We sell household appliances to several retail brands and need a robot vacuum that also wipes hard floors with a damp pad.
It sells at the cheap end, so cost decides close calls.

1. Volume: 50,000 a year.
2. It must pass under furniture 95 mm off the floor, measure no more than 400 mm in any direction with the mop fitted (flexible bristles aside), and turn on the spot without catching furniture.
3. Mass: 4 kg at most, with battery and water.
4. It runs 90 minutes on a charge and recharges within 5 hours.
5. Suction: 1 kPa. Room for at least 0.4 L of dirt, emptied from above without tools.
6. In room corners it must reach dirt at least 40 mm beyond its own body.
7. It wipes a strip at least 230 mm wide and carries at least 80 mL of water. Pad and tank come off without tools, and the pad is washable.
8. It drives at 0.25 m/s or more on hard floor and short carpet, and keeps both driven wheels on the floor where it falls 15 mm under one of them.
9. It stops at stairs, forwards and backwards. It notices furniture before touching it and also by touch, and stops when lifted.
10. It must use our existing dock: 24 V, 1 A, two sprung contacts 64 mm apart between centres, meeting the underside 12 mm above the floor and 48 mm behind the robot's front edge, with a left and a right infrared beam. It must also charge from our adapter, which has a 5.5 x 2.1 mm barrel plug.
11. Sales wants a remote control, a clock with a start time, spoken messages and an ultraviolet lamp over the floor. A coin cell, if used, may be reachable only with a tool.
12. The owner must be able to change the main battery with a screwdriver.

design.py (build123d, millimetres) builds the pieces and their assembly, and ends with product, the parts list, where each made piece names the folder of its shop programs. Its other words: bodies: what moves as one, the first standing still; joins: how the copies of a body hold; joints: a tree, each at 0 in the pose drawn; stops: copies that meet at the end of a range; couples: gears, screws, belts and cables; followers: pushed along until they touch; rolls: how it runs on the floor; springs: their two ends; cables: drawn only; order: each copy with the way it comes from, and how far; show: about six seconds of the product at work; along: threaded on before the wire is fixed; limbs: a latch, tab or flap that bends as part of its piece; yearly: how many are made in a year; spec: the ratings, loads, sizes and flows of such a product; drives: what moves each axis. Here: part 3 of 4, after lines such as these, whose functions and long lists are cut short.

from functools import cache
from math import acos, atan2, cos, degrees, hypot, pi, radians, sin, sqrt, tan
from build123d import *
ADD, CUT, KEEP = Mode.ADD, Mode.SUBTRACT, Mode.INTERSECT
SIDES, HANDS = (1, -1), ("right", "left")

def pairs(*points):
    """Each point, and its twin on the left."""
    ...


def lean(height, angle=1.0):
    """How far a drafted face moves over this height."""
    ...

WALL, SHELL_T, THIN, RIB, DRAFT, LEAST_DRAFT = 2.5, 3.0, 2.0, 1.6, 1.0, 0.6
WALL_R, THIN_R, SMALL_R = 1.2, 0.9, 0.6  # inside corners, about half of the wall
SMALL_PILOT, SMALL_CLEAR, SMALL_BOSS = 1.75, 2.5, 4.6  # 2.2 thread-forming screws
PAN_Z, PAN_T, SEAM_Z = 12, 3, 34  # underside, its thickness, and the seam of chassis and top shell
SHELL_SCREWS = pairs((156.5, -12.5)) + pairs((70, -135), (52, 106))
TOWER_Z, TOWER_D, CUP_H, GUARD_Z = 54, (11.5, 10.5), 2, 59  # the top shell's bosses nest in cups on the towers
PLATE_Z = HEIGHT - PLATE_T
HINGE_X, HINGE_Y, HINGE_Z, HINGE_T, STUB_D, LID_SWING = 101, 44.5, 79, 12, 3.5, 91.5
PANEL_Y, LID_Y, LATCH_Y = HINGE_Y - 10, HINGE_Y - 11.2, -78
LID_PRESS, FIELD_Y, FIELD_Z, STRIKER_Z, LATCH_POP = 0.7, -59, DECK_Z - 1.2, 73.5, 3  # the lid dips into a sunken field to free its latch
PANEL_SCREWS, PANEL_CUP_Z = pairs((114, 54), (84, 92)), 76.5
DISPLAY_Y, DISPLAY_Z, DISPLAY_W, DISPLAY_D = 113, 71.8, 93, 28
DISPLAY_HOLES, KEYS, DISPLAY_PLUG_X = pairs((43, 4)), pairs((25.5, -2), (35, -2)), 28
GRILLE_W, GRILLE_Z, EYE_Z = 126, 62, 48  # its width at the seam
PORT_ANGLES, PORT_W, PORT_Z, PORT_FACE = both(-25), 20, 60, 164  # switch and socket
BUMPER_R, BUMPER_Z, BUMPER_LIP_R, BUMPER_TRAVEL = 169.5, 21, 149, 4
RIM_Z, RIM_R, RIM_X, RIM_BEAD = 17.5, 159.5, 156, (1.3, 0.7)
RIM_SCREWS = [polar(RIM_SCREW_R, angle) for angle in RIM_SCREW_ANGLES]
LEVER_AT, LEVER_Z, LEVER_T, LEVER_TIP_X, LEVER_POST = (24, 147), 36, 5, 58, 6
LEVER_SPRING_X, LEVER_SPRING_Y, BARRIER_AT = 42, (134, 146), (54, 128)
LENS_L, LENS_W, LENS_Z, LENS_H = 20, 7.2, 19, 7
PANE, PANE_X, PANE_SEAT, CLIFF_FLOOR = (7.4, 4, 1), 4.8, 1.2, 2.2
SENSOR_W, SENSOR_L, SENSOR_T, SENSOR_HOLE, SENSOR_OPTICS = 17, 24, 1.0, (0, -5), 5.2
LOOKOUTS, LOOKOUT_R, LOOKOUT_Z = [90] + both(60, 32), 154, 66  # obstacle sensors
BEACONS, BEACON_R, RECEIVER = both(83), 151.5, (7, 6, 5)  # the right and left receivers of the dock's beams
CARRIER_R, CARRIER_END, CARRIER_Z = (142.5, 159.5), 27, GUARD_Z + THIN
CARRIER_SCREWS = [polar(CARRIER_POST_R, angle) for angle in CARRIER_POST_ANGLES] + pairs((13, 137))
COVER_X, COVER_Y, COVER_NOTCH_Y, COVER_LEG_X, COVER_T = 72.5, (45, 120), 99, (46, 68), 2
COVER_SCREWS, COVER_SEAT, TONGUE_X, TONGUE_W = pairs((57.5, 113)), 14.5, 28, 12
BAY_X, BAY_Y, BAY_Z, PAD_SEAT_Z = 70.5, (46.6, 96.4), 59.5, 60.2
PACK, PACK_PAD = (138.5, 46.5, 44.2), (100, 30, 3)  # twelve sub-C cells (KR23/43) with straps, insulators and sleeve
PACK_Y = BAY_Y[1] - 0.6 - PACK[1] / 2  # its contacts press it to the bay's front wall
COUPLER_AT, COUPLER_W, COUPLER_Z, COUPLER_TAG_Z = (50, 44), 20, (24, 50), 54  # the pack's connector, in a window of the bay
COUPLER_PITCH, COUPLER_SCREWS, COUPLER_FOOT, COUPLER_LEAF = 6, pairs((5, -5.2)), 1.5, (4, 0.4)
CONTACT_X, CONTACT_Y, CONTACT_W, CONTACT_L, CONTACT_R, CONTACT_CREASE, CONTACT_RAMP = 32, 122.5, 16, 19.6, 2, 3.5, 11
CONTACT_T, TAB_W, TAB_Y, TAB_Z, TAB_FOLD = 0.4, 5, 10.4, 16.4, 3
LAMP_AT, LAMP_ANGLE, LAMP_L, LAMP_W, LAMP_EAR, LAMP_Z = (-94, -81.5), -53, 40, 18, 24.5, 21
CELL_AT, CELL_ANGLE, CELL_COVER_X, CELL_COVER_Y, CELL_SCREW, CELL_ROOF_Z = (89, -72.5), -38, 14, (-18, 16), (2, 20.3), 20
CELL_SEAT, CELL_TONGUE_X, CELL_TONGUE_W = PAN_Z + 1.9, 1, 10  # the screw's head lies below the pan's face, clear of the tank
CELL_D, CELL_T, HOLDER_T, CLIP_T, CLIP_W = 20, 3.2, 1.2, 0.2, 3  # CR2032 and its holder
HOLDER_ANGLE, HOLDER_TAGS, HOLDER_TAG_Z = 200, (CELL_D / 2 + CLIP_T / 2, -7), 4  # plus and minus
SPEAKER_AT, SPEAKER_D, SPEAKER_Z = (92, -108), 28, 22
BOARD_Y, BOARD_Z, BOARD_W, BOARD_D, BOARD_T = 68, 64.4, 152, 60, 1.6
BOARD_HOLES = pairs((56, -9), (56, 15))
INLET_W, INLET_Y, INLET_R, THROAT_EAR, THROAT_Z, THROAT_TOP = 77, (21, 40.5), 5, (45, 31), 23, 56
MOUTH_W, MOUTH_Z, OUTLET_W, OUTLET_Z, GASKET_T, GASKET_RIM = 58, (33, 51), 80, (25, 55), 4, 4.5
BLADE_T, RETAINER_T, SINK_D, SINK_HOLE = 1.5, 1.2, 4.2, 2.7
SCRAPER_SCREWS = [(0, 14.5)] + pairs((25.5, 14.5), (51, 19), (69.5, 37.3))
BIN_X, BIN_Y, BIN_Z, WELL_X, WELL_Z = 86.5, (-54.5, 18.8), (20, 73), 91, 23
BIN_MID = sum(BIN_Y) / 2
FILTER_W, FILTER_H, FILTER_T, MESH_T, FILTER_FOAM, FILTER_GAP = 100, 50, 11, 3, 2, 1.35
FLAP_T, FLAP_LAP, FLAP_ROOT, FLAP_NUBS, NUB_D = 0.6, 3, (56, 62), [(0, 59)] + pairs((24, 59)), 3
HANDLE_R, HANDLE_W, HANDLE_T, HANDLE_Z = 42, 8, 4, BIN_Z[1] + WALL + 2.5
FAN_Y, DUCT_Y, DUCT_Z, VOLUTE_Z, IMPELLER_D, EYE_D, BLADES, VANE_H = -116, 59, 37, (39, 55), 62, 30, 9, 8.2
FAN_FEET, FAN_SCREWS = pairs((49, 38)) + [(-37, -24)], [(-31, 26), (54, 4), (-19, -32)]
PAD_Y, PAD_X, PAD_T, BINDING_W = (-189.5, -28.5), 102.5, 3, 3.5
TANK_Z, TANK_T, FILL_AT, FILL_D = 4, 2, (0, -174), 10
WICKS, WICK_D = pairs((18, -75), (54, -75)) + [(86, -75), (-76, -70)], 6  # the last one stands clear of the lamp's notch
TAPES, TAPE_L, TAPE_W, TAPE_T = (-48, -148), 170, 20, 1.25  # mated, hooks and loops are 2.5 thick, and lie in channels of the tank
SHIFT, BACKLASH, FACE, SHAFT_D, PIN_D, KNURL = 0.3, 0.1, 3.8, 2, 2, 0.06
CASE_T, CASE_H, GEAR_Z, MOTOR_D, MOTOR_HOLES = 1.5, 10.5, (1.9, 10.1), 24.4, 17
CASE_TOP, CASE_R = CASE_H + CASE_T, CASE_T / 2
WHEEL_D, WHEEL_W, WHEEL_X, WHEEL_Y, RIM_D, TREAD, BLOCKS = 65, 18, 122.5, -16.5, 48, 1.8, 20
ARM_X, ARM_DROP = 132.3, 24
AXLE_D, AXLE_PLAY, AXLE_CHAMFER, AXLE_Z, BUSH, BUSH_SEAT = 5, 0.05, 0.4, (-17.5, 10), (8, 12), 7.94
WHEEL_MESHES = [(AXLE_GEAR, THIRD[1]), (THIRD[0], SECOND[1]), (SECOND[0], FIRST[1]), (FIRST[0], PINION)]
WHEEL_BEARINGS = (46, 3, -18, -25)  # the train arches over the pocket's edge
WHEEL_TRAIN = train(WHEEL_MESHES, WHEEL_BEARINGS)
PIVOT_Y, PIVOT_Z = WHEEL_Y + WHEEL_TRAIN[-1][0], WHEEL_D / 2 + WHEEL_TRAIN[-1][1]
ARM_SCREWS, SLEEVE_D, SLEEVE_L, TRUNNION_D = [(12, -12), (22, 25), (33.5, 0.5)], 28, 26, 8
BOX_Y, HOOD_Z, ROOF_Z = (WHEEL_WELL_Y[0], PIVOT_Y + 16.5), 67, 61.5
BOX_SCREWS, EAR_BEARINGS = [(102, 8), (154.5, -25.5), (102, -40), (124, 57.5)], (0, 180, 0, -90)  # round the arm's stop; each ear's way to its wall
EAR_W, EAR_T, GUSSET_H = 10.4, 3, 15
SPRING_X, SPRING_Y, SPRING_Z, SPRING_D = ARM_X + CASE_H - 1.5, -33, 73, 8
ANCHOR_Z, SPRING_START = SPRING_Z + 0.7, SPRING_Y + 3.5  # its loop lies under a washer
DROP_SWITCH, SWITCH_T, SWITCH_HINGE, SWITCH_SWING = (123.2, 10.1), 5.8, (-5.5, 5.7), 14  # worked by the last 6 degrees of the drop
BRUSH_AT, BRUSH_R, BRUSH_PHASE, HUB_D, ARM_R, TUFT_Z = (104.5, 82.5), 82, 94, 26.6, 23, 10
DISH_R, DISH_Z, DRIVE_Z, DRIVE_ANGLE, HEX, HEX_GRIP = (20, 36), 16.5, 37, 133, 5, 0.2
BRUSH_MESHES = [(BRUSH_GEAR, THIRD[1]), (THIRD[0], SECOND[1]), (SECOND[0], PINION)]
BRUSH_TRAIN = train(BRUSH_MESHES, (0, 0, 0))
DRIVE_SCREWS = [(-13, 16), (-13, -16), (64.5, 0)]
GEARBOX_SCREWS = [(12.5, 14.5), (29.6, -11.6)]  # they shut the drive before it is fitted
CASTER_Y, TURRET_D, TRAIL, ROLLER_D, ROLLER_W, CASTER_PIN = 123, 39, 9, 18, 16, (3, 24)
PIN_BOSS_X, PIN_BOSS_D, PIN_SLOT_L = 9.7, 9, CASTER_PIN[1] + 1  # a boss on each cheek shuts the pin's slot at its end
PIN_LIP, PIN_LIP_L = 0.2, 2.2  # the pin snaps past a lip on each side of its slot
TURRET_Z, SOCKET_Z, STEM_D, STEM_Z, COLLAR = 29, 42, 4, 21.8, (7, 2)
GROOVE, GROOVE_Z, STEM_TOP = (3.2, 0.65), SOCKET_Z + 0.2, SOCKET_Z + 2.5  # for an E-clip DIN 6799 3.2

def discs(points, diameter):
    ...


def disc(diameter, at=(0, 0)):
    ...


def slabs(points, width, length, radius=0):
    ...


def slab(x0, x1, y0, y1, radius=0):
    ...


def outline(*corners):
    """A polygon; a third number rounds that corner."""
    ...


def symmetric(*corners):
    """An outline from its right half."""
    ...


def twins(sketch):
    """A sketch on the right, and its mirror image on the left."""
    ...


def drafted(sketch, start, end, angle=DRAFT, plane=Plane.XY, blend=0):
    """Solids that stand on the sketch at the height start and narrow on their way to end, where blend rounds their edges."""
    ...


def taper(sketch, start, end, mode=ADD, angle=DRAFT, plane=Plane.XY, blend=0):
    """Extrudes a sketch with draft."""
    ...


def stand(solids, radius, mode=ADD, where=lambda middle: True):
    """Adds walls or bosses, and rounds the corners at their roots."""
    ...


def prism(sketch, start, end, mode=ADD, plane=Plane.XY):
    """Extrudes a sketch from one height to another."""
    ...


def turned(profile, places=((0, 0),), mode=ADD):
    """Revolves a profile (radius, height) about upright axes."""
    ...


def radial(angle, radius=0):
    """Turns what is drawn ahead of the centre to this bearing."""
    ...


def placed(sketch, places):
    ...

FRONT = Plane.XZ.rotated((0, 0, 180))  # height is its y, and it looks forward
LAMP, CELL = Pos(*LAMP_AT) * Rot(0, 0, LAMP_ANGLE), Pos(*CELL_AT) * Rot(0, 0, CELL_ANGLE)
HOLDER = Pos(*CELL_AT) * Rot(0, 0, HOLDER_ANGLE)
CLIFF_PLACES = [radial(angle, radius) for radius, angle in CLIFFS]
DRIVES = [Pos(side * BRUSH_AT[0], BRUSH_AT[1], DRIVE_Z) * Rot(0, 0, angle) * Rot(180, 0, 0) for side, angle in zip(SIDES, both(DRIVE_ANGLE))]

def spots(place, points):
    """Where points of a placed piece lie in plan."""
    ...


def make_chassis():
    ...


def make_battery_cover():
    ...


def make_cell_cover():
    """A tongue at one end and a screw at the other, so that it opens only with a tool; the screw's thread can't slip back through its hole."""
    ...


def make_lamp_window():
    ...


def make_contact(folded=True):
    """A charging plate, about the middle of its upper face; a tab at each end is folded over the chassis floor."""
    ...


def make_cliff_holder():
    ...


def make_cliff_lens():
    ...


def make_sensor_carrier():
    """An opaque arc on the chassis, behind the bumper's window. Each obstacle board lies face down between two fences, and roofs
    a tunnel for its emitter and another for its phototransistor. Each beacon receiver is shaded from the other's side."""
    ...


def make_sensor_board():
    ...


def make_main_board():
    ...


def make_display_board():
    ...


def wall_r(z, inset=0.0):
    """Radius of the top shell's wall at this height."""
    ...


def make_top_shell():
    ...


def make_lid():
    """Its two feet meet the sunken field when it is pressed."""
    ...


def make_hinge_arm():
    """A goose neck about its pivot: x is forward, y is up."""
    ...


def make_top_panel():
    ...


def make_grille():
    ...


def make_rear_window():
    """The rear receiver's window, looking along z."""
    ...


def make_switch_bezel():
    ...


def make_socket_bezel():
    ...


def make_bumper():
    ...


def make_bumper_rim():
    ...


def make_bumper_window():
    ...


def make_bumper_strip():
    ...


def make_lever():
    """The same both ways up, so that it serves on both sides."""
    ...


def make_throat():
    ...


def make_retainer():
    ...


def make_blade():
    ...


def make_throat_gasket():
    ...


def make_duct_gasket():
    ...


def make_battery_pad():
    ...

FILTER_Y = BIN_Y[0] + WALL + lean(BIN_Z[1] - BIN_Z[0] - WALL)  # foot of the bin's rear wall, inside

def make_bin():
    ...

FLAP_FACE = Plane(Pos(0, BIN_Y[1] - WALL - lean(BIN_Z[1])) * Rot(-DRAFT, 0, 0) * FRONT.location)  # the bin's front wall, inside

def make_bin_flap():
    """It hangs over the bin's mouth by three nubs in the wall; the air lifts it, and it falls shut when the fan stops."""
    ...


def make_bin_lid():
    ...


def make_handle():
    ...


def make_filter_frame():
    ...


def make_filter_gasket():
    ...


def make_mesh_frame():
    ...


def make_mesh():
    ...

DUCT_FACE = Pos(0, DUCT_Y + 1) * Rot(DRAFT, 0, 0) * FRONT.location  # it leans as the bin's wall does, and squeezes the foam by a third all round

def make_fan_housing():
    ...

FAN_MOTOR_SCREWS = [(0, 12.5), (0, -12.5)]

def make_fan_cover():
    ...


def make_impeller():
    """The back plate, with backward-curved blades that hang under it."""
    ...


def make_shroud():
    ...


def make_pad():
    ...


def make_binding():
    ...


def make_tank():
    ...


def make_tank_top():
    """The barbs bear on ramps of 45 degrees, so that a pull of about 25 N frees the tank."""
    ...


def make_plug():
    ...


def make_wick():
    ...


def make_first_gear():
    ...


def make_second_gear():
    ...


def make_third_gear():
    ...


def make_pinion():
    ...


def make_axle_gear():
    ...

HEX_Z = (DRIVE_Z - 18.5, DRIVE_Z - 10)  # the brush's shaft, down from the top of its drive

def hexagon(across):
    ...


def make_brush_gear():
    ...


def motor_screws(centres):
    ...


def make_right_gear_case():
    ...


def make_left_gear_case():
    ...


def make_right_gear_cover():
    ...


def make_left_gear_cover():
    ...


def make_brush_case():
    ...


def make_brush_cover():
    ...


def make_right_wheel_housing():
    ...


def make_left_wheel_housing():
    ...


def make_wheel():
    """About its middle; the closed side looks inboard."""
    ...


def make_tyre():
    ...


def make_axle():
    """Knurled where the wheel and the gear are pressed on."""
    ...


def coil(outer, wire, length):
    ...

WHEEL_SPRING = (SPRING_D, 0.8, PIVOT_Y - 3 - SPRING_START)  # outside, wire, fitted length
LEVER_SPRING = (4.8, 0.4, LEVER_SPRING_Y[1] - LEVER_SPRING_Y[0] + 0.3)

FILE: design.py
KEY_SPRING = (8, 0.4, PLATE_Z - DISPLAY_Z - BOARD_T)


def make_wheel_spring():
    return coil(*WHEEL_SPRING)


def make_lever_spring():
    return coil(*LEVER_SPRING)


def make_key_spring():
    return coil(*KEY_SPRING)


ARMS = [Rot(0, 0, 120 * k) for k in range(3)]
TUFT_ROOT, TUFT_BEND = (15, 4.2, 1.6), 27  # radius, width and thickness of the root; radius from which it slopes


def make_brush_hub():
    rim, top = HUB_D / 2, DRIVE_Z - HEX_Z[0]
    with BuildPart() as hub:
        turned(outline((0, 6), (4.2, 6), (4.4, 6.7), (4.9, 6.7), (5.1, 6), (9.6, 7, 9), (rim, TUFT_Z - 0.4), (rim, TUFT_Z), (rim - 0.2, top), (rim - 2, top), (rim - 2.3, TUFT_Z + 0.6),
                       (7, 8.8), (4.7, 8.8), (4.5, top), (0, top)))
        prism(placed(slab(rim - 2.2, ARM_R, -3, 3), ARMS), TUFT_Z - 2, TUFT_Z + 1.8)
        prism(placed(slab(rim - 5, rim, -3, 3), ARMS), TUFT_Z - 2, TUFT_Z - 0.5)
        start, width, thickness = TUFT_ROOT
        prism(placed(slab(start, ARM_R, -width / 2, width / 2), ARMS), TUFT_Z - thickness / 2, TUFT_Z + thickness / 2, CUT)
        taper(hexagon(HEX - HEX_GRIP), top, DRIVE_Z - HEX_Z[1] - 0.5, CUT, LEAST_DRAFT)
        taper(hexagon(HEX + 0.6), top, top - 0.8, CUT, 30)
    return hub.part


def make_tuft():
    """Nylon bristles."""
    (start, width, thickness), spread, count, bend = TUFT_ROOT, 14, 4, TUFT_BEND
    comb = [(start, -width / 2), (bend, -width / 2)]
    for k in range(count):
        y, reach = (k / (count - 1) - 0.5) * (spread - 3), BRUSH_R - k % 2
        comb += [(reach, y - 1.5), (reach, y + 1.5), (62 - 8 * (k % 2), ((k + 1) / count - 0.5) * 10)]
    with BuildPart() as tuft:
        prism(outline(*comb[:-1], (bend, width / 2), (start, width / 2)), 0, 12)
        high, low = TUFT_Z + thickness / 2, TUFT_Z - thickness / 2
        prism(outline((start, low), (bend, low), (BRUSH_R, 0.1), (BRUSH_R, 0.1 + thickness), (bend, high), (start, high)), -10, 10, KEEP, Plane.XZ)
    return tuft.part


def make_turret():
    """About the swivel axis; the roller trails toward -y."""
    rim, axle, cheek = TURRET_D / 2, ROLLER_D / 2, ROLLER_W / 2 + 0.5
    pin = CASTER_PIN[0]
    pocket = lambda grow: slab(-cheek - grow, cheek + grow, -25, -TRAIL + axle + 1.5 + grow, 3 + grow)
    slot = lambda lip: Pos(-TRAIL, 0) * (symmetric((pin / 2 - lip, axle), (pin / 2 - lip, axle - 1.6), (pin / 2 + 0.3, 5)) + disc(pin, (0, axle)))
    with BuildPart() as body:
        turned(outline((0, 10.5), (9, 10.7, 30), (rim - 0.25, 14.5, 3), (rim, TURRET_Z), (0, TURRET_Z)))
    with BuildPart() as room:
        turned(outline((0, 12.7), (8.5, 12.7, 10), (rim - 2.25, 16, 2), (rim - 1.9, TURRET_Z), (0, TURRET_Z)))
        stand(drafted(pocket(THIN), 5, ROLLER_D + 3.2, blend=THIN + THIN_R), THIN_R, CUT)
        stand(drafted(disc(8.6), 12, TURRET_Z + 1), THIN_R, CUT, lambda middle: middle.Z < TURRET_Z - 1)
        taper(slabs(pairs((cheek + THIN + 1, -TRAIL)), 2, 4.4, 0.9), ROLLER_D, axle + pin / 2 + THIN)
    with BuildPart() as turret:
        add(body.part)
        for side in SIDES:
            prism(outline((-14.2, 14), (-13.4, axle - 2.8, 1.5), (-4, axle - 2.8, 4), (13, 12.6), (13, 14)), side * cheek, side * (cheek + 2.6), plane=Plane.YZ)
        taper(discs(pairs((PIN_BOSS_X, -TRAIL)), PIN_BOSS_D), 15, axle - 2.8)
        add(room.part, mode=CUT)
        taper(pocket(0.15), 5, ROLLER_D + 1.2, CUT, blend=THIN_R)
        prism(slot(PIN_LIP), -cheek - PIN_LIP_L, cheek + PIN_LIP_L, CUT, Plane.YZ)
        for side in SIDES:
            prism(slot(0), side * (cheek + PIN_LIP_L), side * PIN_SLOT_L / 2, CUT, Plane.YZ)
        prism(disc(STEM_D - 0.1), STEM_Z, TURRET_Z, CUT)
    return turret.part


def make_roller():
    half, radius, bore = ROLLER_W / 2, ROLLER_D / 2, (CASTER_PIN[0] + 0.25) / 2
    with BuildSketch() as section:
        with BuildLine():
            ThreePointArc((radius - 1.3, -half), (radius, 0), (radius - 1.3, half))
            Polyline((radius - 1.3, half), (bore, half), (bore, -half), (radius - 1.3, -half))
        make_face()
    with BuildPart() as roller:
        turned(section.sketch)
        for side in SIDES:
            taper(disc(ROLLER_D - 5.4) - disc(6.6), side * half, side * 1, CUT)
    return roller.part


def make_stem():
    """Knurled where it is pressed into the turret; shank and collar run in the gears' silicone grease."""
    with BuildPart() as stem:
        prism(disc(STEM_D), STEM_Z, STEM_TOP)
        prism(disc(COLLAR[0]), TURRET_Z, TURRET_Z + COLLAR[1])
        rims = stem.edges().filter_by(GeomType.CIRCLE).sort_by(Axis.Z)
        chamfer([rims[0], rims[-1], *rims.group_by(SortBy.RADIUS)[-1]], 0.3)
        prism(disc(STEM_D + 1) - disc(GROOVE[0]), GROOVE_Z, GROOVE_Z + GROOVE[1], CUT)
    return stem.part


# ---------------------------------------------------------------- bought parts

def screw(diameter, length, head, height, point):
    """A pan head with a cross recess; the shank points to -z."""
    tip = [(0, -length), (diameter / 10, -length), (diameter / 2, point - length)] if point > 1 else [(0, -length), (diameter / 2 - point, -length), (diameter / 2, point - length)]
    with BuildPart() as part:
        turned(outline(*tip, (diameter / 2, 0), (head / 2, 0), (head / 2, height, height * 0.55), (0, height)))
        taper(slabs([(0, 0)], head * 0.55, head * 0.14) + slabs([(0, 0)], head * 0.14, head * 0.55), height, height * 0.4, CUT, 0)
    return part.part


def make_captive_screw():
    with BuildPart() as part:
        add(screw(2.2, 8, 4.2, 1.8, 1.75))
        prism(disc(3) - disc(1.6), -3, 0, CUT)
    return part.part


def make_sunk_screw():
    with BuildPart() as part:
        turned(outline((0, -8), (0.3, -8), (1.1, -6.8), (1.1, -1), (SINK_D / 2, 0), (0, 0)))
        prism(slabs([(0, 0)], 2.3, 0.55) + slabs([(0, 0)], 0.55, 2.3), -0.8, 0, CUT)
    return part.part


def ring(outer, bore, length):
    with BuildPart() as part:
        prism(disc(outer) - disc(bore), 0, length)
    return part.part


def make_bush():
    with BuildPart() as bush:
        add(ring(BUSH[0], AXLE_D, BUSH[1]))
        chamfer(bush.edges().filter_by(GeomType.CIRCLE), 0.3)
    return bush.part


def dowel(diameter, length):
    with BuildPart() as pin:
        prism(disc(diameter), 0, length)
        chamfer(pin.edges().filter_by(GeomType.CIRCLE), diameter / 10)
    return pin.part


def knurled_pin(length, band):
    with BuildPart() as pin:
        add(dowel(PIN_D, length))
        prism(disc(PIN_D + KNURL), 0.3, band)
    return pin.part


def make_clip():
    with BuildPart() as clip:
        prism(disc(7) - disc(3.2) - outline((0, -1.3), (4, -1.9), (4, 1.9), (0, 1.3)), 0, 0.6)
    return clip.part


def make_nut():
    with BuildPart() as nut:
        prism(hexagon(13) - disc(8), 0, 4)
    return nut.part


def motor(diameter, length, boss, holes, thread, shaft, tail="tags"):
    """A motor's can, behind its mounting face; the shaft points to +z."""
    with BuildPart() as can:
        turned(outline((0, -length), (diameter / 2, -length, 0.5), (diameter / 2, 0, 0.8), (boss / 2, 0), (boss / 2, CASE_T), (0, CASE_T)))
        prism(discs(holes, thread), -4, 0, CUT)
        if tail == "encoder":
            prism(disc(diameter - 1), -length - 1.6, -length)
            prism(slab(6.5, 11, -5, 5), -length - 7, -length - 1.6)
        elif tail == "tags":
            prism(slabs(pairs((diameter / 2 - 3.5, 0)), 0.5, 2), -length - 2, -length)
        prism(disc(shaft + 0.06), -length - 2, CASE_T, CUT)
    return can.part


def rotor(shaft, back, front, magnet=0, band=3.2):
    """The shaft's end is knurled for the pinion or impeller."""
    with BuildPart() as part:
        prism(disc(shaft - 0.01), -back, front)
        chamfer(part.edges().sort_by(Axis.Z)[-1], 0.3)
        prism(disc(shaft + KNURL), front - 0.5 - band, front - 0.5)
        if magnet:
            prism(disc(magnet), -back, -back + 2.5)
    return part.part


def make_battery():
    """Three nickel pads lie flush in its rear face: plus, thermistor and minus."""
    with BuildPart() as pack:
        prism(slabs([(0, 0)], PACK[0], PACK[1], 12), 0, PACK[2])
        fillet(pack.edges().group_by(Axis.Z)[0] + pack.edges().group_by(Axis.Z)[-1], 2)
    return pack.part


COUPLER_WAYS = [(COUPLER_PITCH * way, 0) for way in (1, 0, -1)]


def make_battery_connector():
    """Its three leaves look toward +y."""
    (low, high), (width, thickness) = COUPLER_Z, COUPLER_LEAF
    with BuildPart() as block:
        prism(slabs([(0, 0)], COUPLER_W, 4.6, 0.5), low, high)
        prism(slab(-8, 8, -8, 0, 1.5) - discs(COUPLER_SCREWS, SMALL_CLEAR), low, low + COUPLER_FOOT)
        prism(slabs([(x, 1.5) for x, _ in COUPLER_WAYS], width + 0.4, 4), low + COUPLER_FOOT, high - 2, CUT)
        prism(slabs(COUPLER_WAYS, width, thickness), high - 2, high, CUT)
    return block.part


def make_battery_contact():
    """The pack slides up its ramp and presses it back by 1.5."""
    (low, high), (width, thickness) = COUPLER_Z, COUPLER_LEAF
    crest = PACK_Y - PACK[1] / 2 - COUPLER_AT[1] + 0.2
    face = [(thickness / 2, COUPLER_TAG_Z), (thickness / 2, high - 3), (crest, low + 7), (crest, low + 6), (2, low + 2)]
    with BuildPart() as leaf:
        prism(outline(*face, *[(y - thickness, z) for y, z in reversed(face)]), -width / 2, width / 2, plane=Plane.YZ)
    return leaf.part


def make_pleats():
    """Pleated filter paper."""
    half, low, high, folds = FILTER_W / 2 - 2.7, 1.52, FILTER_T - 0.6, 32
    zigzag = [(-half + 2 * half * k / folds, high - 0.8 if k % 2 else low) for k in range(folds + 1)]
    with BuildPart() as pleats:
        prism(outline(*zigzag, *[(x, y + 0.8) for x, y in reversed(zigzag)]), 1.75, FILTER_H - 1.75, plane=FRONT)
    return pleats.part


def make_rocker_switch():
    with BuildPart() as switch:
        prism(slabs([(0, 0)], 19, 12.7), -11, 0)
        prism(slabs(pairs((3.5, 0)), 0.8, 4.8), -17.1, -11)
        prism(slabs([(0, 0)], 21, 15), 0, 2)
        prism(twins(outline((9.5, -2.05), (10.1, -2.05), (9.5, -7))), -2, 2, plane=FRONT)
        prism(outline((-8.3, 2), (8.3, 2), (8.3, 5.1), (0, 3.1), (-8.3, 3.1)), -5, 5, plane=Plane.XZ)
    return switch.part


def make_socket():
    with BuildPart() as socket:
        turned(outline((0, -13), (3.25, -13), (3.25, -8), (4, -8), (4, 0), (5, 0), (5, 2), (2.85, 2), (2.85, -7), (1, -7), (1, 0.5), (0, 0.5)))
    return socket.part


def make_microswitch():
    """12.8 x 6.5 x 5.8, with holes 6.5 apart; lying flat about its middle plane, its lever toward +y."""
    half = SWITCH_T / 2
    with BuildPart() as switch:
        prism(slab(-6.4, 6.4, -1.5, 5) + slab(-6.4, SWITCH_HINGE[0] + 0.9, 5, 6.5) - discs(pairs((3.25, 0)), 2) - disc(0.7, SWITCH_HINGE), -half, half)
        prism(slab(-6.4, 6.4, 5, 7), -1.55, 1.55, CUT)
        prism(slabs(pairs((5, -3.25)) + [(0, -3.25)], 0.9, 3.5), -0.2, 0.2)
    return switch.part


def make_switch_lever():
    """About its hinge."""
    with BuildPart() as lever:
        prism(slab(0, 18, -0.15, 0.15) + disc(1.2), -1.5, 1.5)
        prism(disc(0.65), -SWITCH_T / 2, SWITCH_T / 2)
    return lever.part


def make_light_barrier():
    """About its screw; the slot opens toward +y."""
    with BuildPart() as barrier:
        prism(slab(-3, 3, -3, 5, 1) - disc(SMALL_CLEAR), 0, 1.5)
        prism(slab(-3, 3, 4, 15), 0, 12)
        prism(slab(-3, 3, 7, 15), 5, 8, CUT)
    return barrier.part


def make_latch():
    with BuildPart() as latch:
        prism(slabs([(0, 0)], 10, 8), -15, 0)
        prism(slabs([(0, 0)], 12, 10), 0, 0.8)
        prism(twins(outline((5, -SHELL_T - 0.05), (5.6, -SHELL_T - 0.05), (5, -SHELL_T - 4))), -2, 2, plane=FRONT)
        prism(slabs([(0, 0)], 6.1, 4.1), -13, 1, CUT)
    return latch.part


def make_latch_slider():
    """The striker stands on it; its jaws and spring lie inside the latch."""
    with BuildPart() as slider:
        prism(slabs([(0, 0)], 6, 4), -5, 0)
    return slider.part


def make_lamp():
    with BuildPart() as lamp:
        prism(slabs([(0, 0)], 2 * LAMP_EAR + 6, 8, 2) - discs(pairs((LAMP_EAR, 0)), SMALL_CLEAR), 0, 1.5)
        prism(slabs([(0, 0)], LAMP_L - 2, LAMP_W - 4, 1), -3, 7)
        prism(slabs([(0, 0)], LAMP_L - 5, LAMP_W - 7), -3, 4, CUT)
        prism(disc(4, (0, 1)), -LAMP_L / 2 + 2, LAMP_L / 2 - 2, plane=Plane.YZ)
    return lamp.part


def make_plus_clip():
    """It grips the cell's rim, and hooks over its face."""
    rim, face = CELL_D / 2, -HOLDER_T - CELL_T
    with BuildPart() as clip:
        prism(outline((rim, HOLDER_TAG_Z), (rim, face), (rim - 0.8, face), (rim - 0.8, face - CLIP_T), (rim + CLIP_T, face - CLIP_T), (rim + CLIP_T, HOLDER_TAG_Z)),
              -CLIP_W / 2, CLIP_W / 2, plane=Plane.XZ)
    return clip.part


def make_minus_leaf():
    """It presses on the middle of the cell's cap."""
    inner, outer, root, tip = HOLDER_TAGS[1] + CLIP_T / 2, HOLDER_TAGS[1] - CLIP_T / 2, -HOLDER_T / 2, -HOLDER_T
    with BuildPart() as leaf:
        prism(outline((inner, HOLDER_TAG_Z), (inner, root), (-1, tip), (1, tip), (1, tip - CLIP_T), (-1, tip - CLIP_T), (outer, root - CLIP_T), (outer, HOLDER_TAG_Z)),
              -CLIP_W / 2, CLIP_W / 2, plane=Plane.XZ)
    return leaf.part


def make_cell_holder():
    bore, rim = CELL_D / 2 + 0.15, -HOLDER_T - CELL_T
    with BuildPart() as holder:
        turned(outline((0, 0), (11.4, 0, 0.5), (11.4, rim), (bore, rim), (bore, -HOLDER_T), (0, -HOLDER_T)))
        prism(slab(HOLDER_TAGS[1] - 1, 2, -2, 2) + slab(bore - 1, 12, -2, 2), rim, -HOLDER_T / 2, CUT)
        prism(slabs([(x, 0) for x in HOLDER_TAGS], CLIP_T, CLIP_W), rim, 0, CUT)
    return holder.part


def make_coin_cell():
    """The minus cap lies on z = 0."""
    with BuildPart() as cell:
        turned(outline((0, 0), (8.8, 0), (8.8, 0.4), (CELL_D / 2, 0.4, 0.3), (CELL_D / 2, CELL_T, 0.2), (0, CELL_T)))
    return cell.part

def make_speaker():
    with BuildPart() as speaker:
        turned(outline((0, 1.2), (11, 1.2), (12.5, 0), (SPEAKER_D / 2, 0), (SPEAKER_D / 2, 2.4), (7.5, 3.4), (7.5, 5.5), (0, 5.5)))
    return speaker.part


def make_receiver():
    with BuildPart() as receiver:
        prism(slabs([(0, 0)], RECEIVER[0], RECEIVER[1], 0.5), -RECEIVER[2], 0)
    return receiver.part


def make_tape():
    with BuildPart() as tape:
        prism(slabs([(0, 0)], TAPE_L, TAPE_W), 0, TAPE_T)
    return tape.part


# ---------------------------------------------------------------- where everything stands

HERE, OVER = Location(), Rot(180, 0, 0)
ARM = {side: Plane((side * ARM_X, WHEEL_Y, WHEEL_D / 2), x_dir=(0, 1, 0), z_dir=(side, 0, 0)).location for side in SIDES}
DRIVE = dict(zip(SIDES, DRIVES))
SWITCH = {side: Pos(side * DROP_SWITCH[0], DROP_SWITCH[1], ROOF_Z + THIN + SWITCH_T / 2) * Rot(0, 90 - 90 * side, 0) for side in SIDES}
FAN, FAN_MOTOR = Pos(0, FAN_Y), Pos(0, FAN_Y, VOLUTE_Z[1] + THIN) * OVER
IMPELLER_Z = VOLUTE_Z[0] + 11
FILTER = Pos(0, FILTER_Y + FILTER_GAP, BIN_Z[0] + WALL + 0.02) * Rot(DRAFT, 0, 0) * FRONT.location
PORTS = [radial(angle, PORT_FACE) * Pos(0, 0, (SEAM_Z + PORT_Z) / 2) * FRONT.location for angle in PORT_ANGLES]
EYE = Pos(0, 0.55 - wall_r(EYE_Z, SHELL_T + 0.1), EYE_Z) * Plane.XZ.location
CLIFF_BOARDS = [place * Plane((0, LENS_W / 2 - 1.06, LENS_Z + CLIFF_FLOOR + 0.25), x_dir=(-1, 0, 0), z_dir=(0, -1, 0)).location for place in CLIFF_PLACES]
LOOKOUT_BOARDS = [radial(angle, LOOKOUT_R) * Pos(0, 0, LOOKOUT_Z + SENSOR_T) * Rot(0, 180, 0) for angle in LOOKOUTS]
ALONG_X, ALONG_Y = Plane.YZ.location, FRONT.location
BEACON_EYES = [radial(angle, BEACON_R) * Pos(0, 0, CARRIER_Z + RECEIVER[1] / 2) * ALONG_Y for angle in BEACONS]
THROAT_FACE = Pos(0, INLET_Y[0] - 0.1 - lean(THROAT_Z, LEAST_DRAFT)) * Rot(-LEAST_DRAFT, 0, 0) * ALONG_Y
ROLLER_AT = (0, CASTER_Y - TRAIL, ROLLER_D / 2)


def phases(meshes, bearings):
    """How far each shaft is turned, so that a tooth of one gear lies in a gap of the next."""
    turns = [0]
    for (wheel, pinion), bearing in zip(meshes, bearings):
        turns.append(bearing + 180 + 180 / pinion[1] - (turns[-1] - bearing) * wheel[1] / pinion[1])
    return turns


def in_arm(side, point, z=0.0):
    return ARM[side] * Pos(point[0], side * point[1], z)


def arm_shaft(side, index, z=0.0):
    return in_arm(side, WHEEL_TRAIN[index], z) * Rot(0, 0, side * phases(WHEEL_MESHES, WHEEL_BEARINGS)[index])


def drive_shaft(side, index, z=0.0):
    return DRIVE[side] * Pos(*BRUSH_TRAIN[index], z) * Rot(0, 0, phases(BRUSH_MESHES, (0, 0, 0))[index])


def brush(side):
    return Pos(side * BRUSH_AT[0], BRUSH_AT[1]) * Rot(0, 0, BRUSH_PHASE)


def down(points, z):
    """Screws that are driven downward, their heads at this height."""
    return [Pos(*point, z) for point in points]


def up(points, z):
    return [Pos(*point, z) * OVER for point in points]


SCREWS = {
    "throat": down(pairs(THROAT_EAR), THROAT_Z + THIN),
    "housings": down(pairs(*BOX_SCREWS), PIVOT_Z + EAR_T),
    "springs": down(pairs((SPRING_X, SPRING_Y)), ANCHOR_Z + 0.5),
    "drives": down([point for place in DRIVES for point in spots(place, DRIVE_SCREWS)], DRIVE_Z - CASE_H + THIN),
    "fan cover": down(spots(FAN, FAN_SCREWS), VOLUTE_Z[1] + THIN),
    "fan": down(spots(FAN, FAN_FEET), VOLUTE_Z[0]),
    "levers": down(pairs(LEVER_AT), LEVER_Z + LEVER_T + 0.8),
    "shell": up(SHELL_SCREWS, TOWER_Z - THIN),
    "battery cover": up(COVER_SCREWS, COVER_SEAT),
}
SMALL_SCREWS = {
    "right arm": [in_arm(1, point, CASE_TOP) for point in ARM_SCREWS],
    "left arm": [in_arm(-1, point, CASE_TOP) for point in ARM_SCREWS],
    "right drive": [DRIVE[1] * Pos(*point, CASE_TOP) for point in GEARBOX_SCREWS],
    "left drive": [DRIVE[-1] * Pos(*point, CASE_TOP) for point in GEARBOX_SCREWS],
    "connector": down(spots(Pos(*COUPLER_AT), COUPLER_SCREWS), COUPLER_Z[0] + COUPLER_FOOT),
    "carrier": down(CARRIER_SCREWS, CARRIER_Z),
    "lamp": down(spots(LAMP, pairs((LAMP_EAR, 0))), LAMP_Z + 1.5),
    "barriers": down(pairs(BARRIER_AT), LEVER_Z - 2.5),
    "board": down(spots(Pos(0, BOARD_Y), BOARD_HOLES), BOARD_Z + BOARD_T),
    "lookouts": [place * Pos(*SENSOR_HOLE) * OVER for place in LOOKOUT_BOARDS],
    "display": up(spots(Pos(0, DISPLAY_Y), DISPLAY_HOLES), DISPLAY_Z),
    "panel": up(PANEL_SCREWS, PANEL_CUP_Z - 1.7),
    "rim": up(RIM_SCREWS, RIM_Z + 2),
}
MOTOR_SCREWS = {
    "right arm": [in_arm(1, point, CASE_T) for point in motor_screws(WHEEL_TRAIN)],
    "left arm": [in_arm(-1, point, CASE_T) for point in motor_screws(WHEEL_TRAIN)],
    "fan": up(spots(FAN, FAN_MOTOR_SCREWS), VOLUTE_Z[1]),
}
MOTOR_HOLES_AT = [(0, MOTOR_HOLES / 2), (0, -MOTOR_HOLES / 2)]


def every(groups):
    return [place for group in groups.values() for place in group]


if __name__ == "__main__":
    screw_large, screw_small, screw_sunk = screw(2.9, 9.5, 5.5, 2.4, 2.3), screw(2.2, 6.5, 4.2, 1.8, 1.75), make_sunk_screw()
    screw_m3, screw_m2, washer = screw(3, 5, 5.6, 2.4, 0.35), screw(2, 4, 4, 1.6, 0.25), ring(7, 3.2, 0.5)
    gear_pin, handle_pin, bush = knurled_pin(CASE_TOP, CASE_T), knurled_pin(10, 5), make_bush()
    wheel_motor, wheel_rotor = motor(MOTOR_D, 30.8, 6.4, MOTOR_HOLES_AT, 3, SHAFT_D, tail="encoder"), rotor(SHAFT_D, 36, 6, magnet=12)
    brush_motor, brush_rotor = motor(MOTOR_D, 18.3, 6.4, MOTOR_HOLES_AT, 2, SHAFT_D), rotor(SHAFT_D, 18, 6)
    first_gear, second_gear, third_gear, pinion = make_first_gear(), make_second_gear(), make_third_gear(), make_pinion()
    axle_gear, axle, wheel, tyre, wheel_spring, microswitch = make_axle_gear(), make_axle(), make_wheel(), make_tyre(), make_wheel_spring(), make_microswitch()
    brush_case, brush_cover, brush_gear, brush_hub, tuft = make_brush_case(), make_brush_cover(), make_brush_gear(), make_brush_hub(), make_tuft()
    lever, lever_spring, barrier, lens, sensor_board = make_lever(), make_lever_spring(), make_light_barrier(), make_cliff_lens(), make_sensor_board()
    contact, hinge_arm, key_spring, wick, tape, switch_lever = make_contact(), make_hinge_arm(), make_key_spring(), make_wick(), make_tape(), make_switch_lever()
    cliff_holder, receiver, battery_contact = make_cliff_holder(), make_receiver(), make_battery_contact()
    motor_turn = lambda side: Rot(0, 0, side * WHEEL_BEARINGS[-1])
    assembly = Compound(children=[
        HERE * make_chassis(),  # Chassis-1
        HERE * make_top_shell(),  # Top shell-1
        HERE * make_top_panel(),  # Top panel-1
        HERE * make_lid(),  # Lid-1
        *[Pos(side * HINGE_X, HINGE_Y, HINGE_Z) * ALONG_X * hinge_arm for side in SIDES],  # Hinge arm
        Pos(0, LATCH_Y, FIELD_Z) * make_latch(),  # Push latch-1
        Pos(0, LATCH_Y, STRIKER_Z) * make_latch_slider(),  # Latch slider-1
        HERE * make_grille(),  # Exhaust grille-1
        EYE * make_rear_window(),  # Rear window-1
        *[place * receiver for place in [EYE * Pos(0, 0, 1.2), *BEACON_EYES]],  # Infrared receiver
        PORTS[0] * make_switch_bezel(),  # Switch bezel-1
        PORTS[0] * Rot(0, 0, 90) * make_rocker_switch(),  # Power switch-1
        PORTS[1] * make_socket_bezel(),  # Socket bezel-1
        PORTS[1] * make_socket(),  # Charging socket-1
        PORTS[1] * Pos(0, 0, -6) * Rot(0, 0, 90) * make_nut(),  # Socket nut-1
        HERE * make_bumper(),  # Bumper-1
        HERE * make_bumper_rim(),  # Bumper rim-1
        HERE * make_bumper_window(),  # Bumper window-1
        HERE * make_bumper_strip(),  # Bumper strip-1
        *[Pos(side * LEVER_AT[0], LEVER_AT[1], LEVER_Z + LEVER_T / 2) * Rot(0, 90 - 90 * side, 0) * lever for side in SIDES],  # Bumper lever
        *[Pos(side * LEVER_SPRING_X, LEVER_SPRING_Y[0] - 0.3, LEVER_Z + LEVER_T / 2) * ALONG_Y * lever_spring for side in SIDES],  # Lever spring
        *[place * washer for place in down(pairs(LEVER_AT), LEVER_Z + LEVER_T + 0.3) + down(pairs((SPRING_X, SPRING_Y)), ANCHOR_Z)],  # Washer
        *[place * barrier for place in down(pairs(BARRIER_AT), LEVER_Z - 4)],  # Light barrier
        ARM[1] * make_right_gear_case(),  # Right gear case-1
        ARM[-1] * make_left_gear_case(),  # Left gear case-1
        ARM[1] * make_right_gear_cover(),  # Right gear cover-1
        ARM[-1] * make_left_gear_cover(),  # Left gear cover-1
        HERE * make_right_wheel_housing(),  # Right wheel housing-1
        HERE * make_left_wheel_housing(),  # Left wheel housing-1
        *[in_arm(side, WHEEL_TRAIN[-1]) * motor_turn(side) * wheel_motor for side in SIDES],  # Wheel motor
        *[arm_shaft(side, 4) * wheel_rotor for side in SIDES],  # Wheel motor rotor
        *[arm_shaft(side, 4, GEAR_Z[0]) * pinion for side in SIDES],  # Pinion
        *[arm_shaft(side, 3, GEAR_Z[0]) * first_gear for side in SIDES],  # First gear
        *[arm_shaft(side, 2, GEAR_Z[1]) * OVER * second_gear for side in SIDES],  # Second gear
        *[arm_shaft(side, 1, GEAR_Z[0]) * third_gear for side in SIDES],  # Third gear
        *[arm_shaft(side, 0) * axle_gear for side in SIDES],  # Axle gear
        *[arm_shaft(side, index) * gear_pin for side in SIDES for index in (1, 2, 3)],  # Gear pin
        *[ARM[side] * axle for side in SIDES],  # Axle
        *[ARM[side] * Pos(0, 0, CASE_T - BUSH[1]) * bush for side in SIDES],  # Axle bush
        *[ARM[side] * Pos(0, 0, WHEEL_X - ARM_X) * wheel for side in SIDES],  # Wheel
        *[ARM[side] * Pos(0, 0, WHEEL_X - ARM_X) * tyre for side in SIDES],  # Tyre
        *[Pos(side * SPRING_X, SPRING_START, SPRING_Z) * ALONG_Y * wheel_spring for side in SIDES],  # Suspension spring
        *[SWITCH[side] * microswitch for side in SIDES],  # Wheel drop switch
        *[SWITCH[side] * Pos(*SWITCH_HINGE) * Rot(0, 0, SWITCH_SWING) * switch_lever for side in SIDES],  # Switch lever
        *[place * brush_case for place in DRIVES],  # Brush gear case
        *[place * brush_cover for place in DRIVES],  # Brush gear cover
        *[place * Pos(*BRUSH_TRAIN[-1]) * brush_motor for place in DRIVES],  # Brush motor
        *[drive_shaft(side, 3) * brush_rotor for side in SIDES],  # Brush motor rotor
        *[drive_shaft(side, 3, GEAR_Z[0]) * pinion for side in SIDES],  # Pinion
        *[drive_shaft(side, 2, GEAR_Z[0]) * second_gear for side in SIDES],  # Second gear
        *[drive_shaft(side, 1, GEAR_Z[1]) * OVER * third_gear for side in SIDES],  # Third gear
        *[drive_shaft(side, 0) * brush_gear for side in SIDES],  # Brush gear
        *[drive_shaft(side, index) * gear_pin for side in SIDES for index in (1, 2)],  # Gear pin
        *[brush(side) * brush_hub for side in SIDES],  # Brush hub
        *[brush(side) * arm * tuft for side in SIDES for arm in ARMS],  # Bristle tuft
        Pos(0, CASTER_Y) * make_turret(),  # Caster turret-1
        Pos(0, CASTER_Y) * make_stem(),  # Caster stem-1
        Pos(0, CASTER_Y, GROOVE_Z + 0.02) * make_clip(),  # Caster clip-1
        Pos(*ROLLER_AT) * ALONG_X * make_roller(),  # Caster roller-1
        Pos(*ROLLER_AT) * ALONG_X * Pos(0, 0, -CASTER_PIN[1] / 2) * dowel(*CASTER_PIN),  # Caster pin-1
        HERE * make_throat(),  # Inlet throat-1
        THROAT_FACE * Pos(0, 0, -GASKET_T) * make_throat_gasket(),  # Throat gasket-1
        HERE * make_blade(),  # Scraper blade-1
        Pos(0, 0, PAN_Z - BLADE_T - RETAINER_T) * make_retainer(),  # Scraper retainer-1
        HERE * make_bin(),  # Bin-1
        HERE * make_bin_flap(),  # Bin flap-1
        HERE * make_bin_lid(),  # Bin lid-1
        Pos(0, 0, HANDLE_Z) * make_handle(),  # Bin handle-1
        *[Pos(side * (HANDLE_R - 7), 0, HANDLE_Z) * Rot(0, 90 * side, 0) * handle_pin for side in SIDES],  # Handle pin
        FILTER * make_filter_frame(),  # Filter frame-1
        FILTER * Pos(0, 0, -FILTER_FOAM) * make_filter_gasket(),  # Filter gasket-1
        FILTER * make_pleats(),  # Pleated filter-1
        FILTER * Pos(0, 0, FILTER_T) * make_mesh_frame(),  # Mesh frame-1
        FILTER * Pos(0, 0, FILTER_T) * make_mesh(),  # Mesh-1
        FAN * make_fan_housing(),  # Fan housing-1
        FAN * DUCT_FACE * make_duct_gasket(),  # Duct gasket-1
        FAN * Pos(0, 0, VOLUTE_Z[1]) * make_fan_cover(),  # Fan cover-1
        FAN_MOTOR * motor(36, 18, 13, FAN_MOTOR_SCREWS, 3, 3, tail=None),  # Fan motor-1
        FAN_MOTOR * rotor(3, 17, 13, band=5),  # Fan motor rotor-1
        FAN * Pos(0, 0, IMPELLER_Z) * make_impeller(),  # Impeller-1
        FAN * Pos(0, 0, IMPELLER_Z - VANE_H) * make_shroud(),  # Impeller shroud-1
        Pos(0, PACK_Y, PAN_Z + COVER_T) * make_battery(),  # Battery-1
        Pos(*COUPLER_AT) * make_battery_connector(),  # Battery connector-1
        *[Pos(*COUPLER_AT) * Pos(*way) * battery_contact for way in COUPLER_WAYS],  # Battery contact
        Pos(0, sum(BAY_Y) / 2, PAD_SEAT_Z - PACK_PAD[2]) * make_battery_pad(),  # Battery pad-1
        HERE * make_battery_cover(),  # Battery cover-1
        *[Pos(side * CONTACT_X, CONTACT_Y, PAN_Z + CONTACT_T) * contact for side in SIDES],  # Charging plate
        HOLDER * Pos(0, 0, CELL_ROOF_Z) * make_cell_holder(),  # Cell holder-1
        HOLDER * Pos(0, 0, CELL_ROOF_Z) * make_plus_clip(),  # Plus clip-1
        HOLDER * Pos(0, 0, CELL_ROOF_Z) * make_minus_leaf(),  # Minus leaf-1
        HOLDER * Pos(0, 0, CELL_ROOF_Z - HOLDER_T) * OVER * make_coin_cell(),  # Clock cell-1
        CELL * make_cell_cover(),  # Cell cover-1
        CELL * Pos(*CELL_SCREW, CELL_SEAT) * OVER * make_captive_screw(),  # Cell cover screw-1
        LAMP * Pos(0, 0, PAN_Z) * make_lamp_window(),  # Lamp window-1
        LAMP * Pos(0, 0, LAMP_Z) * make_lamp(),  # Ultraviolet lamp-1
        Pos(*SPEAKER_AT, SPEAKER_Z) * make_speaker(),  # Speaker-1
        *[place * Pos(0, 0, LENS_Z) * cliff_holder for place in CLIFF_PLACES],  # Cliff holder
        *[place * Pos(side * PANE_X, 0, LENS_Z + PANE_SEAT - PANE[2]) * lens for place in CLIFF_PLACES for side in SIDES],  # Cliff lens
        HERE * make_sensor_carrier(),  # Sensor carrier-1
        *[place * sensor_board for place in CLIFF_BOARDS + LOOKOUT_BOARDS],  # Infrared sensor board
        Pos(0, BOARD_Y, BOARD_Z) * make_main_board(),  # Main board-1
        Pos(0, DISPLAY_Y, DISPLAY_Z) * make_display_board(),  # Display board-1
        *[Pos(x, DISPLAY_Y + y, DISPLAY_Z + BOARD_T) * key_spring for x, y in KEYS],  # Key spring
        HERE * make_tank(),  # Tank-1
        HERE * make_tank_top(),  # Tank top-1
        Pos(*FILL_AT, PAN_Z) * make_plug(),  # Fill plug-1
        *[place * wick for place in down(WICKS, PAD_T - 0.5)],  # Wick
        *[Pos(0, y, PAD_T + TAPE_T) * tape for y in TAPES],  # Hook tape
        *[Pos(0, y, PAD_T) * tape for y in TAPES],  # Loop tape
        HERE * make_pad(),  # Mop pad-1
        HERE * make_binding(),  # Pad binding-1
        *[place * screw_large for place in every(SCREWS)],  # Screw
        *[place * screw_small for place in every(SMALL_SCREWS)],  # Small screw
        *[place * screw_sunk for place in up(SCRAPER_SCREWS, PAN_Z - BLADE_T - RETAINER_T)],  # Scraper screw
        *[place * screw_m3 for place in every(MOTOR_SCREWS)],  # Motor screw
        *[place * Pos(*point, CASE_T) * screw_m2 for place in DRIVES for point in motor_screws(BRUSH_TRAIN)],  # Brush motor screw
    ])


# ---------------------------------------------------------------- the product

def made(name, material, finish, **more):
    return {name: {"folder": name.lower().replace(" ", "_"), "material": material, "finish": finish, **more}}


def bought(name, what, finish=None, material=None, grams=None, **more):
    return {name: {key: value for key, value in {"bought": what, "finish": finish, "material": material, "grams": grams, **more}.items() if value is not None}}


def tapped(holes, diameter, pitch):
    return [{"male": False, "d": diameter, "pitch": pitch, "from": [*hole, 0], "to": [*hole, -4]} for hole in holes]


def copies(name, first, last):
    return [f"{name}-{number}" for number in range(first, last + 1)]


def named(name, groups, key):
    """The copies in one group of screws."""
    before = sum(len(groups[other]) for other in list(groups)[:list(groups).index(key)])
    return copies(name, before + 1, before + len(groups[key]))


def large(key):
    return named("Screw", SCREWS, key)


def small(key):
    return named("Small screw", SMALL_SCREWS, key)


def point(place):
    return [round(value, 3) for value in place.position]


def put(what, way=None, travel=30):
    return {"put": [what] if isinstance(what, str) else what, **({"from": list(way), "travel": travel} if way else {})}


def group(name, *steps):
    return {"group": name, "steps": list(steps)}


def hinge(name, on, at, axis, **more):
    return {"name": name, "type": "hinge", "on": on, "moves": name, "at": list(at), "axis": list(axis), **more}


BLACK, WHITE, ORANGE, SMOKE = "#303132 plastic", "white plastic", "#f0a828 plastic", "#1c1e26 plastic"
ABOVE, BELOW, AHEAD, BEHIND = (0, 0, 1), (0, 0, -1), (0, 1, 0), (0, -1, 0)
WHEEL_MOTOR = "brushed DC motor RK-370, 12 V 5800 rpm 2.7 mNm, knurled shaft, with Hall encoder and suppression capacitors"
BRUSH_MOTOR = "brushed DC motor RF-320, 12 V 5200 rpm 1.2 mNm, knurled shaft, with suppression capacitors"
FAN_MOTOR_NAME = "brushless DC motor 36 mm, 14.4 V 25 W 14000 rpm, knurled shaft, with driver and Hall sensors"
BATTERY_CONNECTOR = "spring battery connector, 3 ways, 6 mm pitch, 5 A, with solder tags"
LATCH = "push-push latch, snap-in, 1.2 mm of overtravel"
TAPE, MICROSWITCH, CELL_HOLDER = "hook-and-loop tape 20 mm", "subminiature microswitch 30 V 0.1 A with hinge lever", "CR2032 holder with solder tags"

# The dark windows and the cliff lenses are of a PC that passes infrared, and the lamp's window of an acrylic that passes ultraviolet
PIECES = {}
for name in ("Chassis", "Bumper rim", "Battery cover", "Cell cover", "Exhaust grille", "Switch bezel", "Socket bezel", "Right wheel housing", "Left wheel housing",
             "Right gear case", "Left gear case", "Wheel", "Fan housing", "Fan cover", "Tank", "Tank top", "Mesh frame", "Cliff holder", "Sensor carrier"):
    PIECES |= made(name, "ABS", BLACK)
for name in ("Right gear cover", "Left gear cover", "Brush gear case", "Brush gear cover", "Caster turret"):
    PIECES |= made(name, "acetal (POM)", BLACK)
for name in ("Top shell", "Lid", "Bumper", "Filter frame"):
    PIECES |= made(name, "ABS", WHITE)
for entry in (
    made("Inlet throat", "ABS", ORANGE), made("Bin handle", "ABS", ORANGE), made("Bin", "PC", "clear"), made("Bin lid", "PC", "clear"),
    made("Hinge arm", "PC", WHITE), made("Top panel", "PC", "smoked clear plastic"), made("Bumper window", "PC", SMOKE), made("Rear window", "PC", SMOKE),
    made("Cliff lens", "PC", "#4a4a4c plastic"), made("Lamp window", "acrylic", "clear"),
    made("Pinion", "acetal (POM)", WHITE), made("First gear", "acetal (POM)", WHITE), made("Third gear", "acetal (POM)", WHITE), made("Bumper lever", "acetal (POM)", WHITE),
    made("Second gear", "PA6", WHITE), made("Axle gear", "PA6", WHITE), made("Brush gear", "PA6", WHITE), made("Caster roller", "PA6", BLACK), made("Brush hub", "TPU", BLACK),
    made("Impeller", "PA6", BLACK), made("Impeller shroud", "PA6", BLACK),
    made("Tyre", "rubber NR", "black rubber"), made("Bumper strip", "rubber EPDM", "black rubber"), made("Fill plug", "silicone", "grey rubber"), made("Scraper blade", "silicone", "#d8d8d2 rubber"),
    made("Bin flap", "silicone", "grey rubber"),
    made("Throat gasket", "foam", "black foam"), made("Duct gasket", "foam", "black foam"), made("Filter gasket", "foam", "black foam"),
    made("Battery pad", "foam", "black foam"), made("Wick", "felt", "white felt"),
    made("Mop pad", "fabric", "#8fb2e3 fabric"), made("Mesh", "fabric", "grey fabric"),
    made("Scraper retainer", "stainless steel 304", "stainless steel"), made("Charging plate", "brass C260", "nickel", set=True),
    made("Axle", "free-cutting steel 11SMnPb30", "nickel"), made("Caster stem", "cold-heading steel C10C", "zinc steel"),
    made("Suspension spring", "stainless steel 304", "stainless steel"), made("Lever spring", "stainless steel 304", "stainless steel"), made("Key spring", "stainless steel 304", "nickel"),
    made("Main board", "FR4", "green"), made("Display board", "FR4", "green"), made("Infrared sensor board", "FR4", "green"),
    bought("Screw", "TAPPING 2.9x9.5"), bought("Small screw", "TAPPING 2.2x6.5"), bought("Motor screw", "ISO7045 M3x5 with nylon locking patch"), bought("Brush motor screw", "ISO7045 M2x4 with nylon locking patch"),
    bought("Scraper screw", "countersunk thread-forming screw 2.2 x 8, cross recess", "stainless steel", "stainless steel 304", threads=[{"male": True, "d": 2.2, "pitch": -1, "from": [0, 0, -1], "to": [0, 0, -8]}]),
    bought("Cell cover screw", "captive thread-forming screw 2.2 x 8, waisted under its pan head", "zinc steel", "steel", threads=[{"male": True, "d": 2.2, "pitch": -1, "from": [0, 0, -3], "to": [0, 0, -8]}]),
    bought("Washer", "ISO7089 M3"), bought("Socket nut", "ISO4035 M8x1"), bought("Caster clip", "DIN6799 3.2"),
    bought("Gear pin", "hardened steel pin 2 x 12, knurled at one end", "steel", "steel"), bought("Handle pin", "steel pin 2 x 10, knurled at one end", "steel", "steel"),
    bought("Caster pin", "ISO2338 3x24"),
    bought("Axle bush", "oiled sintered bronze bush 5 x 8 x 12", "bronze", "sintered bronze"),
    bought("Wheel motor", WHEEL_MOTOR, "zinc steel", "steel", 62, threads=tapped(MOTOR_HOLES_AT, 3, 0.5)), bought("Wheel motor rotor", WHEEL_MOTOR, "steel", "steel"),
    bought("Brush motor", BRUSH_MOTOR, "zinc steel", "steel", 29, threads=tapped(MOTOR_HOLES_AT, 2, 0.4)), bought("Brush motor rotor", BRUSH_MOTOR, "steel", "steel"),
    bought("Fan motor", FAN_MOTOR_NAME, "zinc steel", "steel", 85, threads=tapped(FAN_MOTOR_SCREWS, 3, 0.5)), bought("Fan motor rotor", FAN_MOTOR_NAME, "steel", "steel"),
    bought("Battery", "NiCd battery pack 14.4 V 2.4 Ah, 12 sub-C cells, with contact pads, thermistor, 70 C thermal cut-out and resettable fuse", "green plastic", "steel", 720),
    bought("Clock cell", "coin cell CR2032 3 V", "stainless steel", "steel", 3), bought("Cell holder", CELL_HOLDER, "black plastic", "PA6", 1),
    bought("Plus clip", CELL_HOLDER, "nickel", "spring steel", flexible=True), bought("Minus leaf", CELL_HOLDER, "nickel", "spring steel", flexible=True),
    bought("Power switch", "SWITCH rocker"), bought("Charging socket", "JACK 5.5x2.1"),
    bought("Wheel drop switch", MICROSWITCH, "black plastic", "PBT-GF30", 1), bought("Switch lever", MICROSWITCH, "stainless steel", "stainless steel 304"),
    bought("Light barrier", "slotted optical switch, 3 mm gap, with leads", "black plastic", "PC", 1),
    bought("Push latch", LATCH, "black plastic", "acetal (POM)", 2), bought("Latch slider", LATCH, "white plastic", "acetal (POM)"),
    bought("Battery connector", BATTERY_CONNECTOR, "black plastic", "PA6", 3), bought("Battery contact", BATTERY_CONNECTOR, "nickel", "phosphor bronze", flexible=True),
    bought("Ultraviolet lamp", "ultraviolet lamp module 14.4 V 1 W with reflector", "white plastic", "PC", 9),
    bought("Speaker", "loudspeaker 28 mm 8 ohm 0.5 W", "black plastic", "ABS", 6), bought("Infrared receiver", "infrared receiver module 38 kHz 3.3 V with leads", "black plastic", "PC", 1),
    bought("Pleated filter", "pleated HEPA filter paper", "white paper", "card", 6), bought("Bristle tuft", "tuft of nylon bristles 0.2 mm", "#cfcfca plastic", "PA6", flexible=True),
    bought("Hook tape", TAPE, "white fabric", "fabric"), bought("Loop tape", TAPE, "white fabric", "fabric"), bought("Pad binding", "polyester binding tape", "#a9c9e8 fabric", "fabric"),
):
    PIECES |= entry

BODIES = {
    "frame": ["Chassis-1"],
    "bumper": ["Bumper-1", "Bumper rim-1", "Bumper window-1", "Bumper strip-1", *small("rim")],
    "lid": ["Lid-1", "Hinge arm-1", "Hinge arm-2"],
    "latch": ["Latch slider-1"],
    "bin": ["Bin-1", "Bin flap-1", "Bin lid-1", "Filter frame-1", "Filter gasket-1", "Pleated filter-1", "Mesh frame-1", "Mesh-1"],
    "handle": ["Bin handle-1", "Handle pin-1", "Handle pin-2"],
    "fan": ["Fan motor rotor-1", "Impeller-1", "Impeller shroud-1"],
    "caster": ["Caster turret-1", "Caster stem-1", "Caster clip-1", "Caster pin-1"],
    "roller": ["Caster roller-1"],
}
JOINTS = [
    # struck on one side, the bumper also yaws in its slots, and works that side's lever alone
    {"name": "bumper", "type": "slide", "on": "frame", "moves": "bumper", "at": [0, BUMPER_R, LEVER_Z], "axis": list(BEHIND), "range": [0, BUMPER_TRAVEL]},
    hinge("lid", "frame", (0, HINGE_Y, HINGE_Z), (-1, 0, 0), range=[-LID_PRESS, LID_SWING], holds_by=["Push latch-1", "Latch slider-1"]),  # open, it leans on its stop
    {"name": "latch", "type": "slide", "on": "frame", "moves": "latch", "at": [0, LATCH_Y, STRIKER_Z], "axis": list(ABOVE), "range": [-1.7, LATCH_POP]},
    {"name": "bin", "type": "slide", "on": "frame", "moves": "bin", "at": [0, BIN_MID, BIN_Z[0]], "axis": list(ABOVE), "range": [0, 70], "comes_out": True, "holds_by": "hand", "after": {"lid": LID_SWING}},
    hinge("handle", "bin", (0, 0, HANDLE_Z), (-1, 0, 0), range=[0, 90], holds_by="hand", after={"lid": LID_SWING}),
    hinge("fan", "frame", (0, FAN_Y, IMPELLER_Z), BELOW),
    hinge("caster", "frame", (0, CASTER_Y, TURRET_Z), ABOVE),
    hinge("roller", "caster", ROLLER_AT, (-1, 0, 0)),
]
STOPS = [{"joint": "bumper", "at": at, "between": ["Bumper-1", "Chassis-1"]} for at in (0, BUMPER_TRAVEL)] + [
    {"joint": "lid", "at": -LID_PRESS, "between": ["Lid-1", "Top shell-1"]}, {"joint": "lid", "at": LID_SWING, "between": ["Hinge arm-1", "Top panel-1"]},
    {"joint": "handle", "at": 0, "between": ["Bin handle-1", "Bin lid-1"]}, {"joint": "handle", "at": 90, "between": ["Bin handle-1", "Bin lid-1"]}]

JOINS = [
    ["Hinge arm-1", "Lid-1", "weld"], ["Hinge arm-2", "Lid-1", "weld"], ["Push latch-1", "Top shell-1", "snap"],
    ["Rear window-1", "Exhaust grille-1", "glue"], ["Infrared receiver-1", "Rear window-1", "glue"], ["Power switch-1", "Switch bezel-1", "snap"],
    ["Bumper window-1", "Bumper-1", "glue"], ["Bumper strip-1", "Bumper-1", "glue"],
    ["Caster stem-1", "Caster turret-1", "press"], ["Caster pin-1", "Caster turret-1", "snap"],
    ["Throat gasket-1", "Inlet throat-1", "glue"], ["Duct gasket-1", "Fan housing-1", "glue"], ["Battery pad-1", "Chassis-1", "glue"],
    ["Bin lid-1", "Bin-1", "snap"], ["Bin flap-1", "Bin-1", "press"], ["Handle pin-1", "Bin handle-1", "press"], ["Handle pin-2", "Bin handle-1", "press"],
    ["Pleated filter-1", "Filter frame-1", "glue"], ["Filter gasket-1", "Filter frame-1", "glue"], ["Mesh-1", "Mesh frame-1", "glue"],
    ["Impeller-1", "Fan motor rotor-1", "press"], ["Impeller shroud-1", "Impeller-1", "weld"],
    ["Cell holder-1", "Chassis-1", "glue"], ["Lamp window-1", "Chassis-1", "glue"], ["Speaker-1", "Chassis-1", "glue"],
    ["Tank top-1", "Tank-1", "weld"], ["Tank top-1", "Chassis-1", "snap"], ["Fill plug-1", "Tank top-1", "press"], ["Pad binding-1", "Mop pad-1", "sew"],
    *[[name, "Tank-1", "press"] for name in copies("Wick", 1, len(WICKS))], *[[name, "Display board-1", "solder"] for name in copies("Key spring", 1, len(KEYS))],
    *[[name, f"Cliff holder-{n}", "glue"] for n in range(1, 6) for name in ("Chassis-1", f"Infrared sensor board-{n}", *copies("Cliff lens", 2 * n - 1, 2 * n))],
    *[[name, "Sensor carrier-1", "glue"] for name in copies("Infrared receiver", 2, 3)],
]
FLAP_SWING, FLAP_BEND = 60, FLAP_ROOT[0] - 1
LIMBS = [{"name": "flap", "of": "Bin flap-1", "box": [[-MOUTH_W, 0, BIN_Z[0]], [MOUTH_W, BIN_Y[1], FLAP_BEND]], "at": point(FLAP_FACE.location * Pos(0, FLAP_BEND, -FLAP_T / 2)),
          "axis": [-1, 0, 0], "range": [0, FLAP_SWING]}]
FOLLOWERS = [{"joint": "latch", "between": ["Latch slider-1", "Lid-1"], "toward": 1}]
COUPLES, SPRINGS, MODULES = [], [], []
DRIVEN = [{"joint": "fan", "by": ["Fan motor-1", "Fan motor rotor-1"], "rated": 0.012, "peak": 0.03, "speed": 84000, "brake": False}]
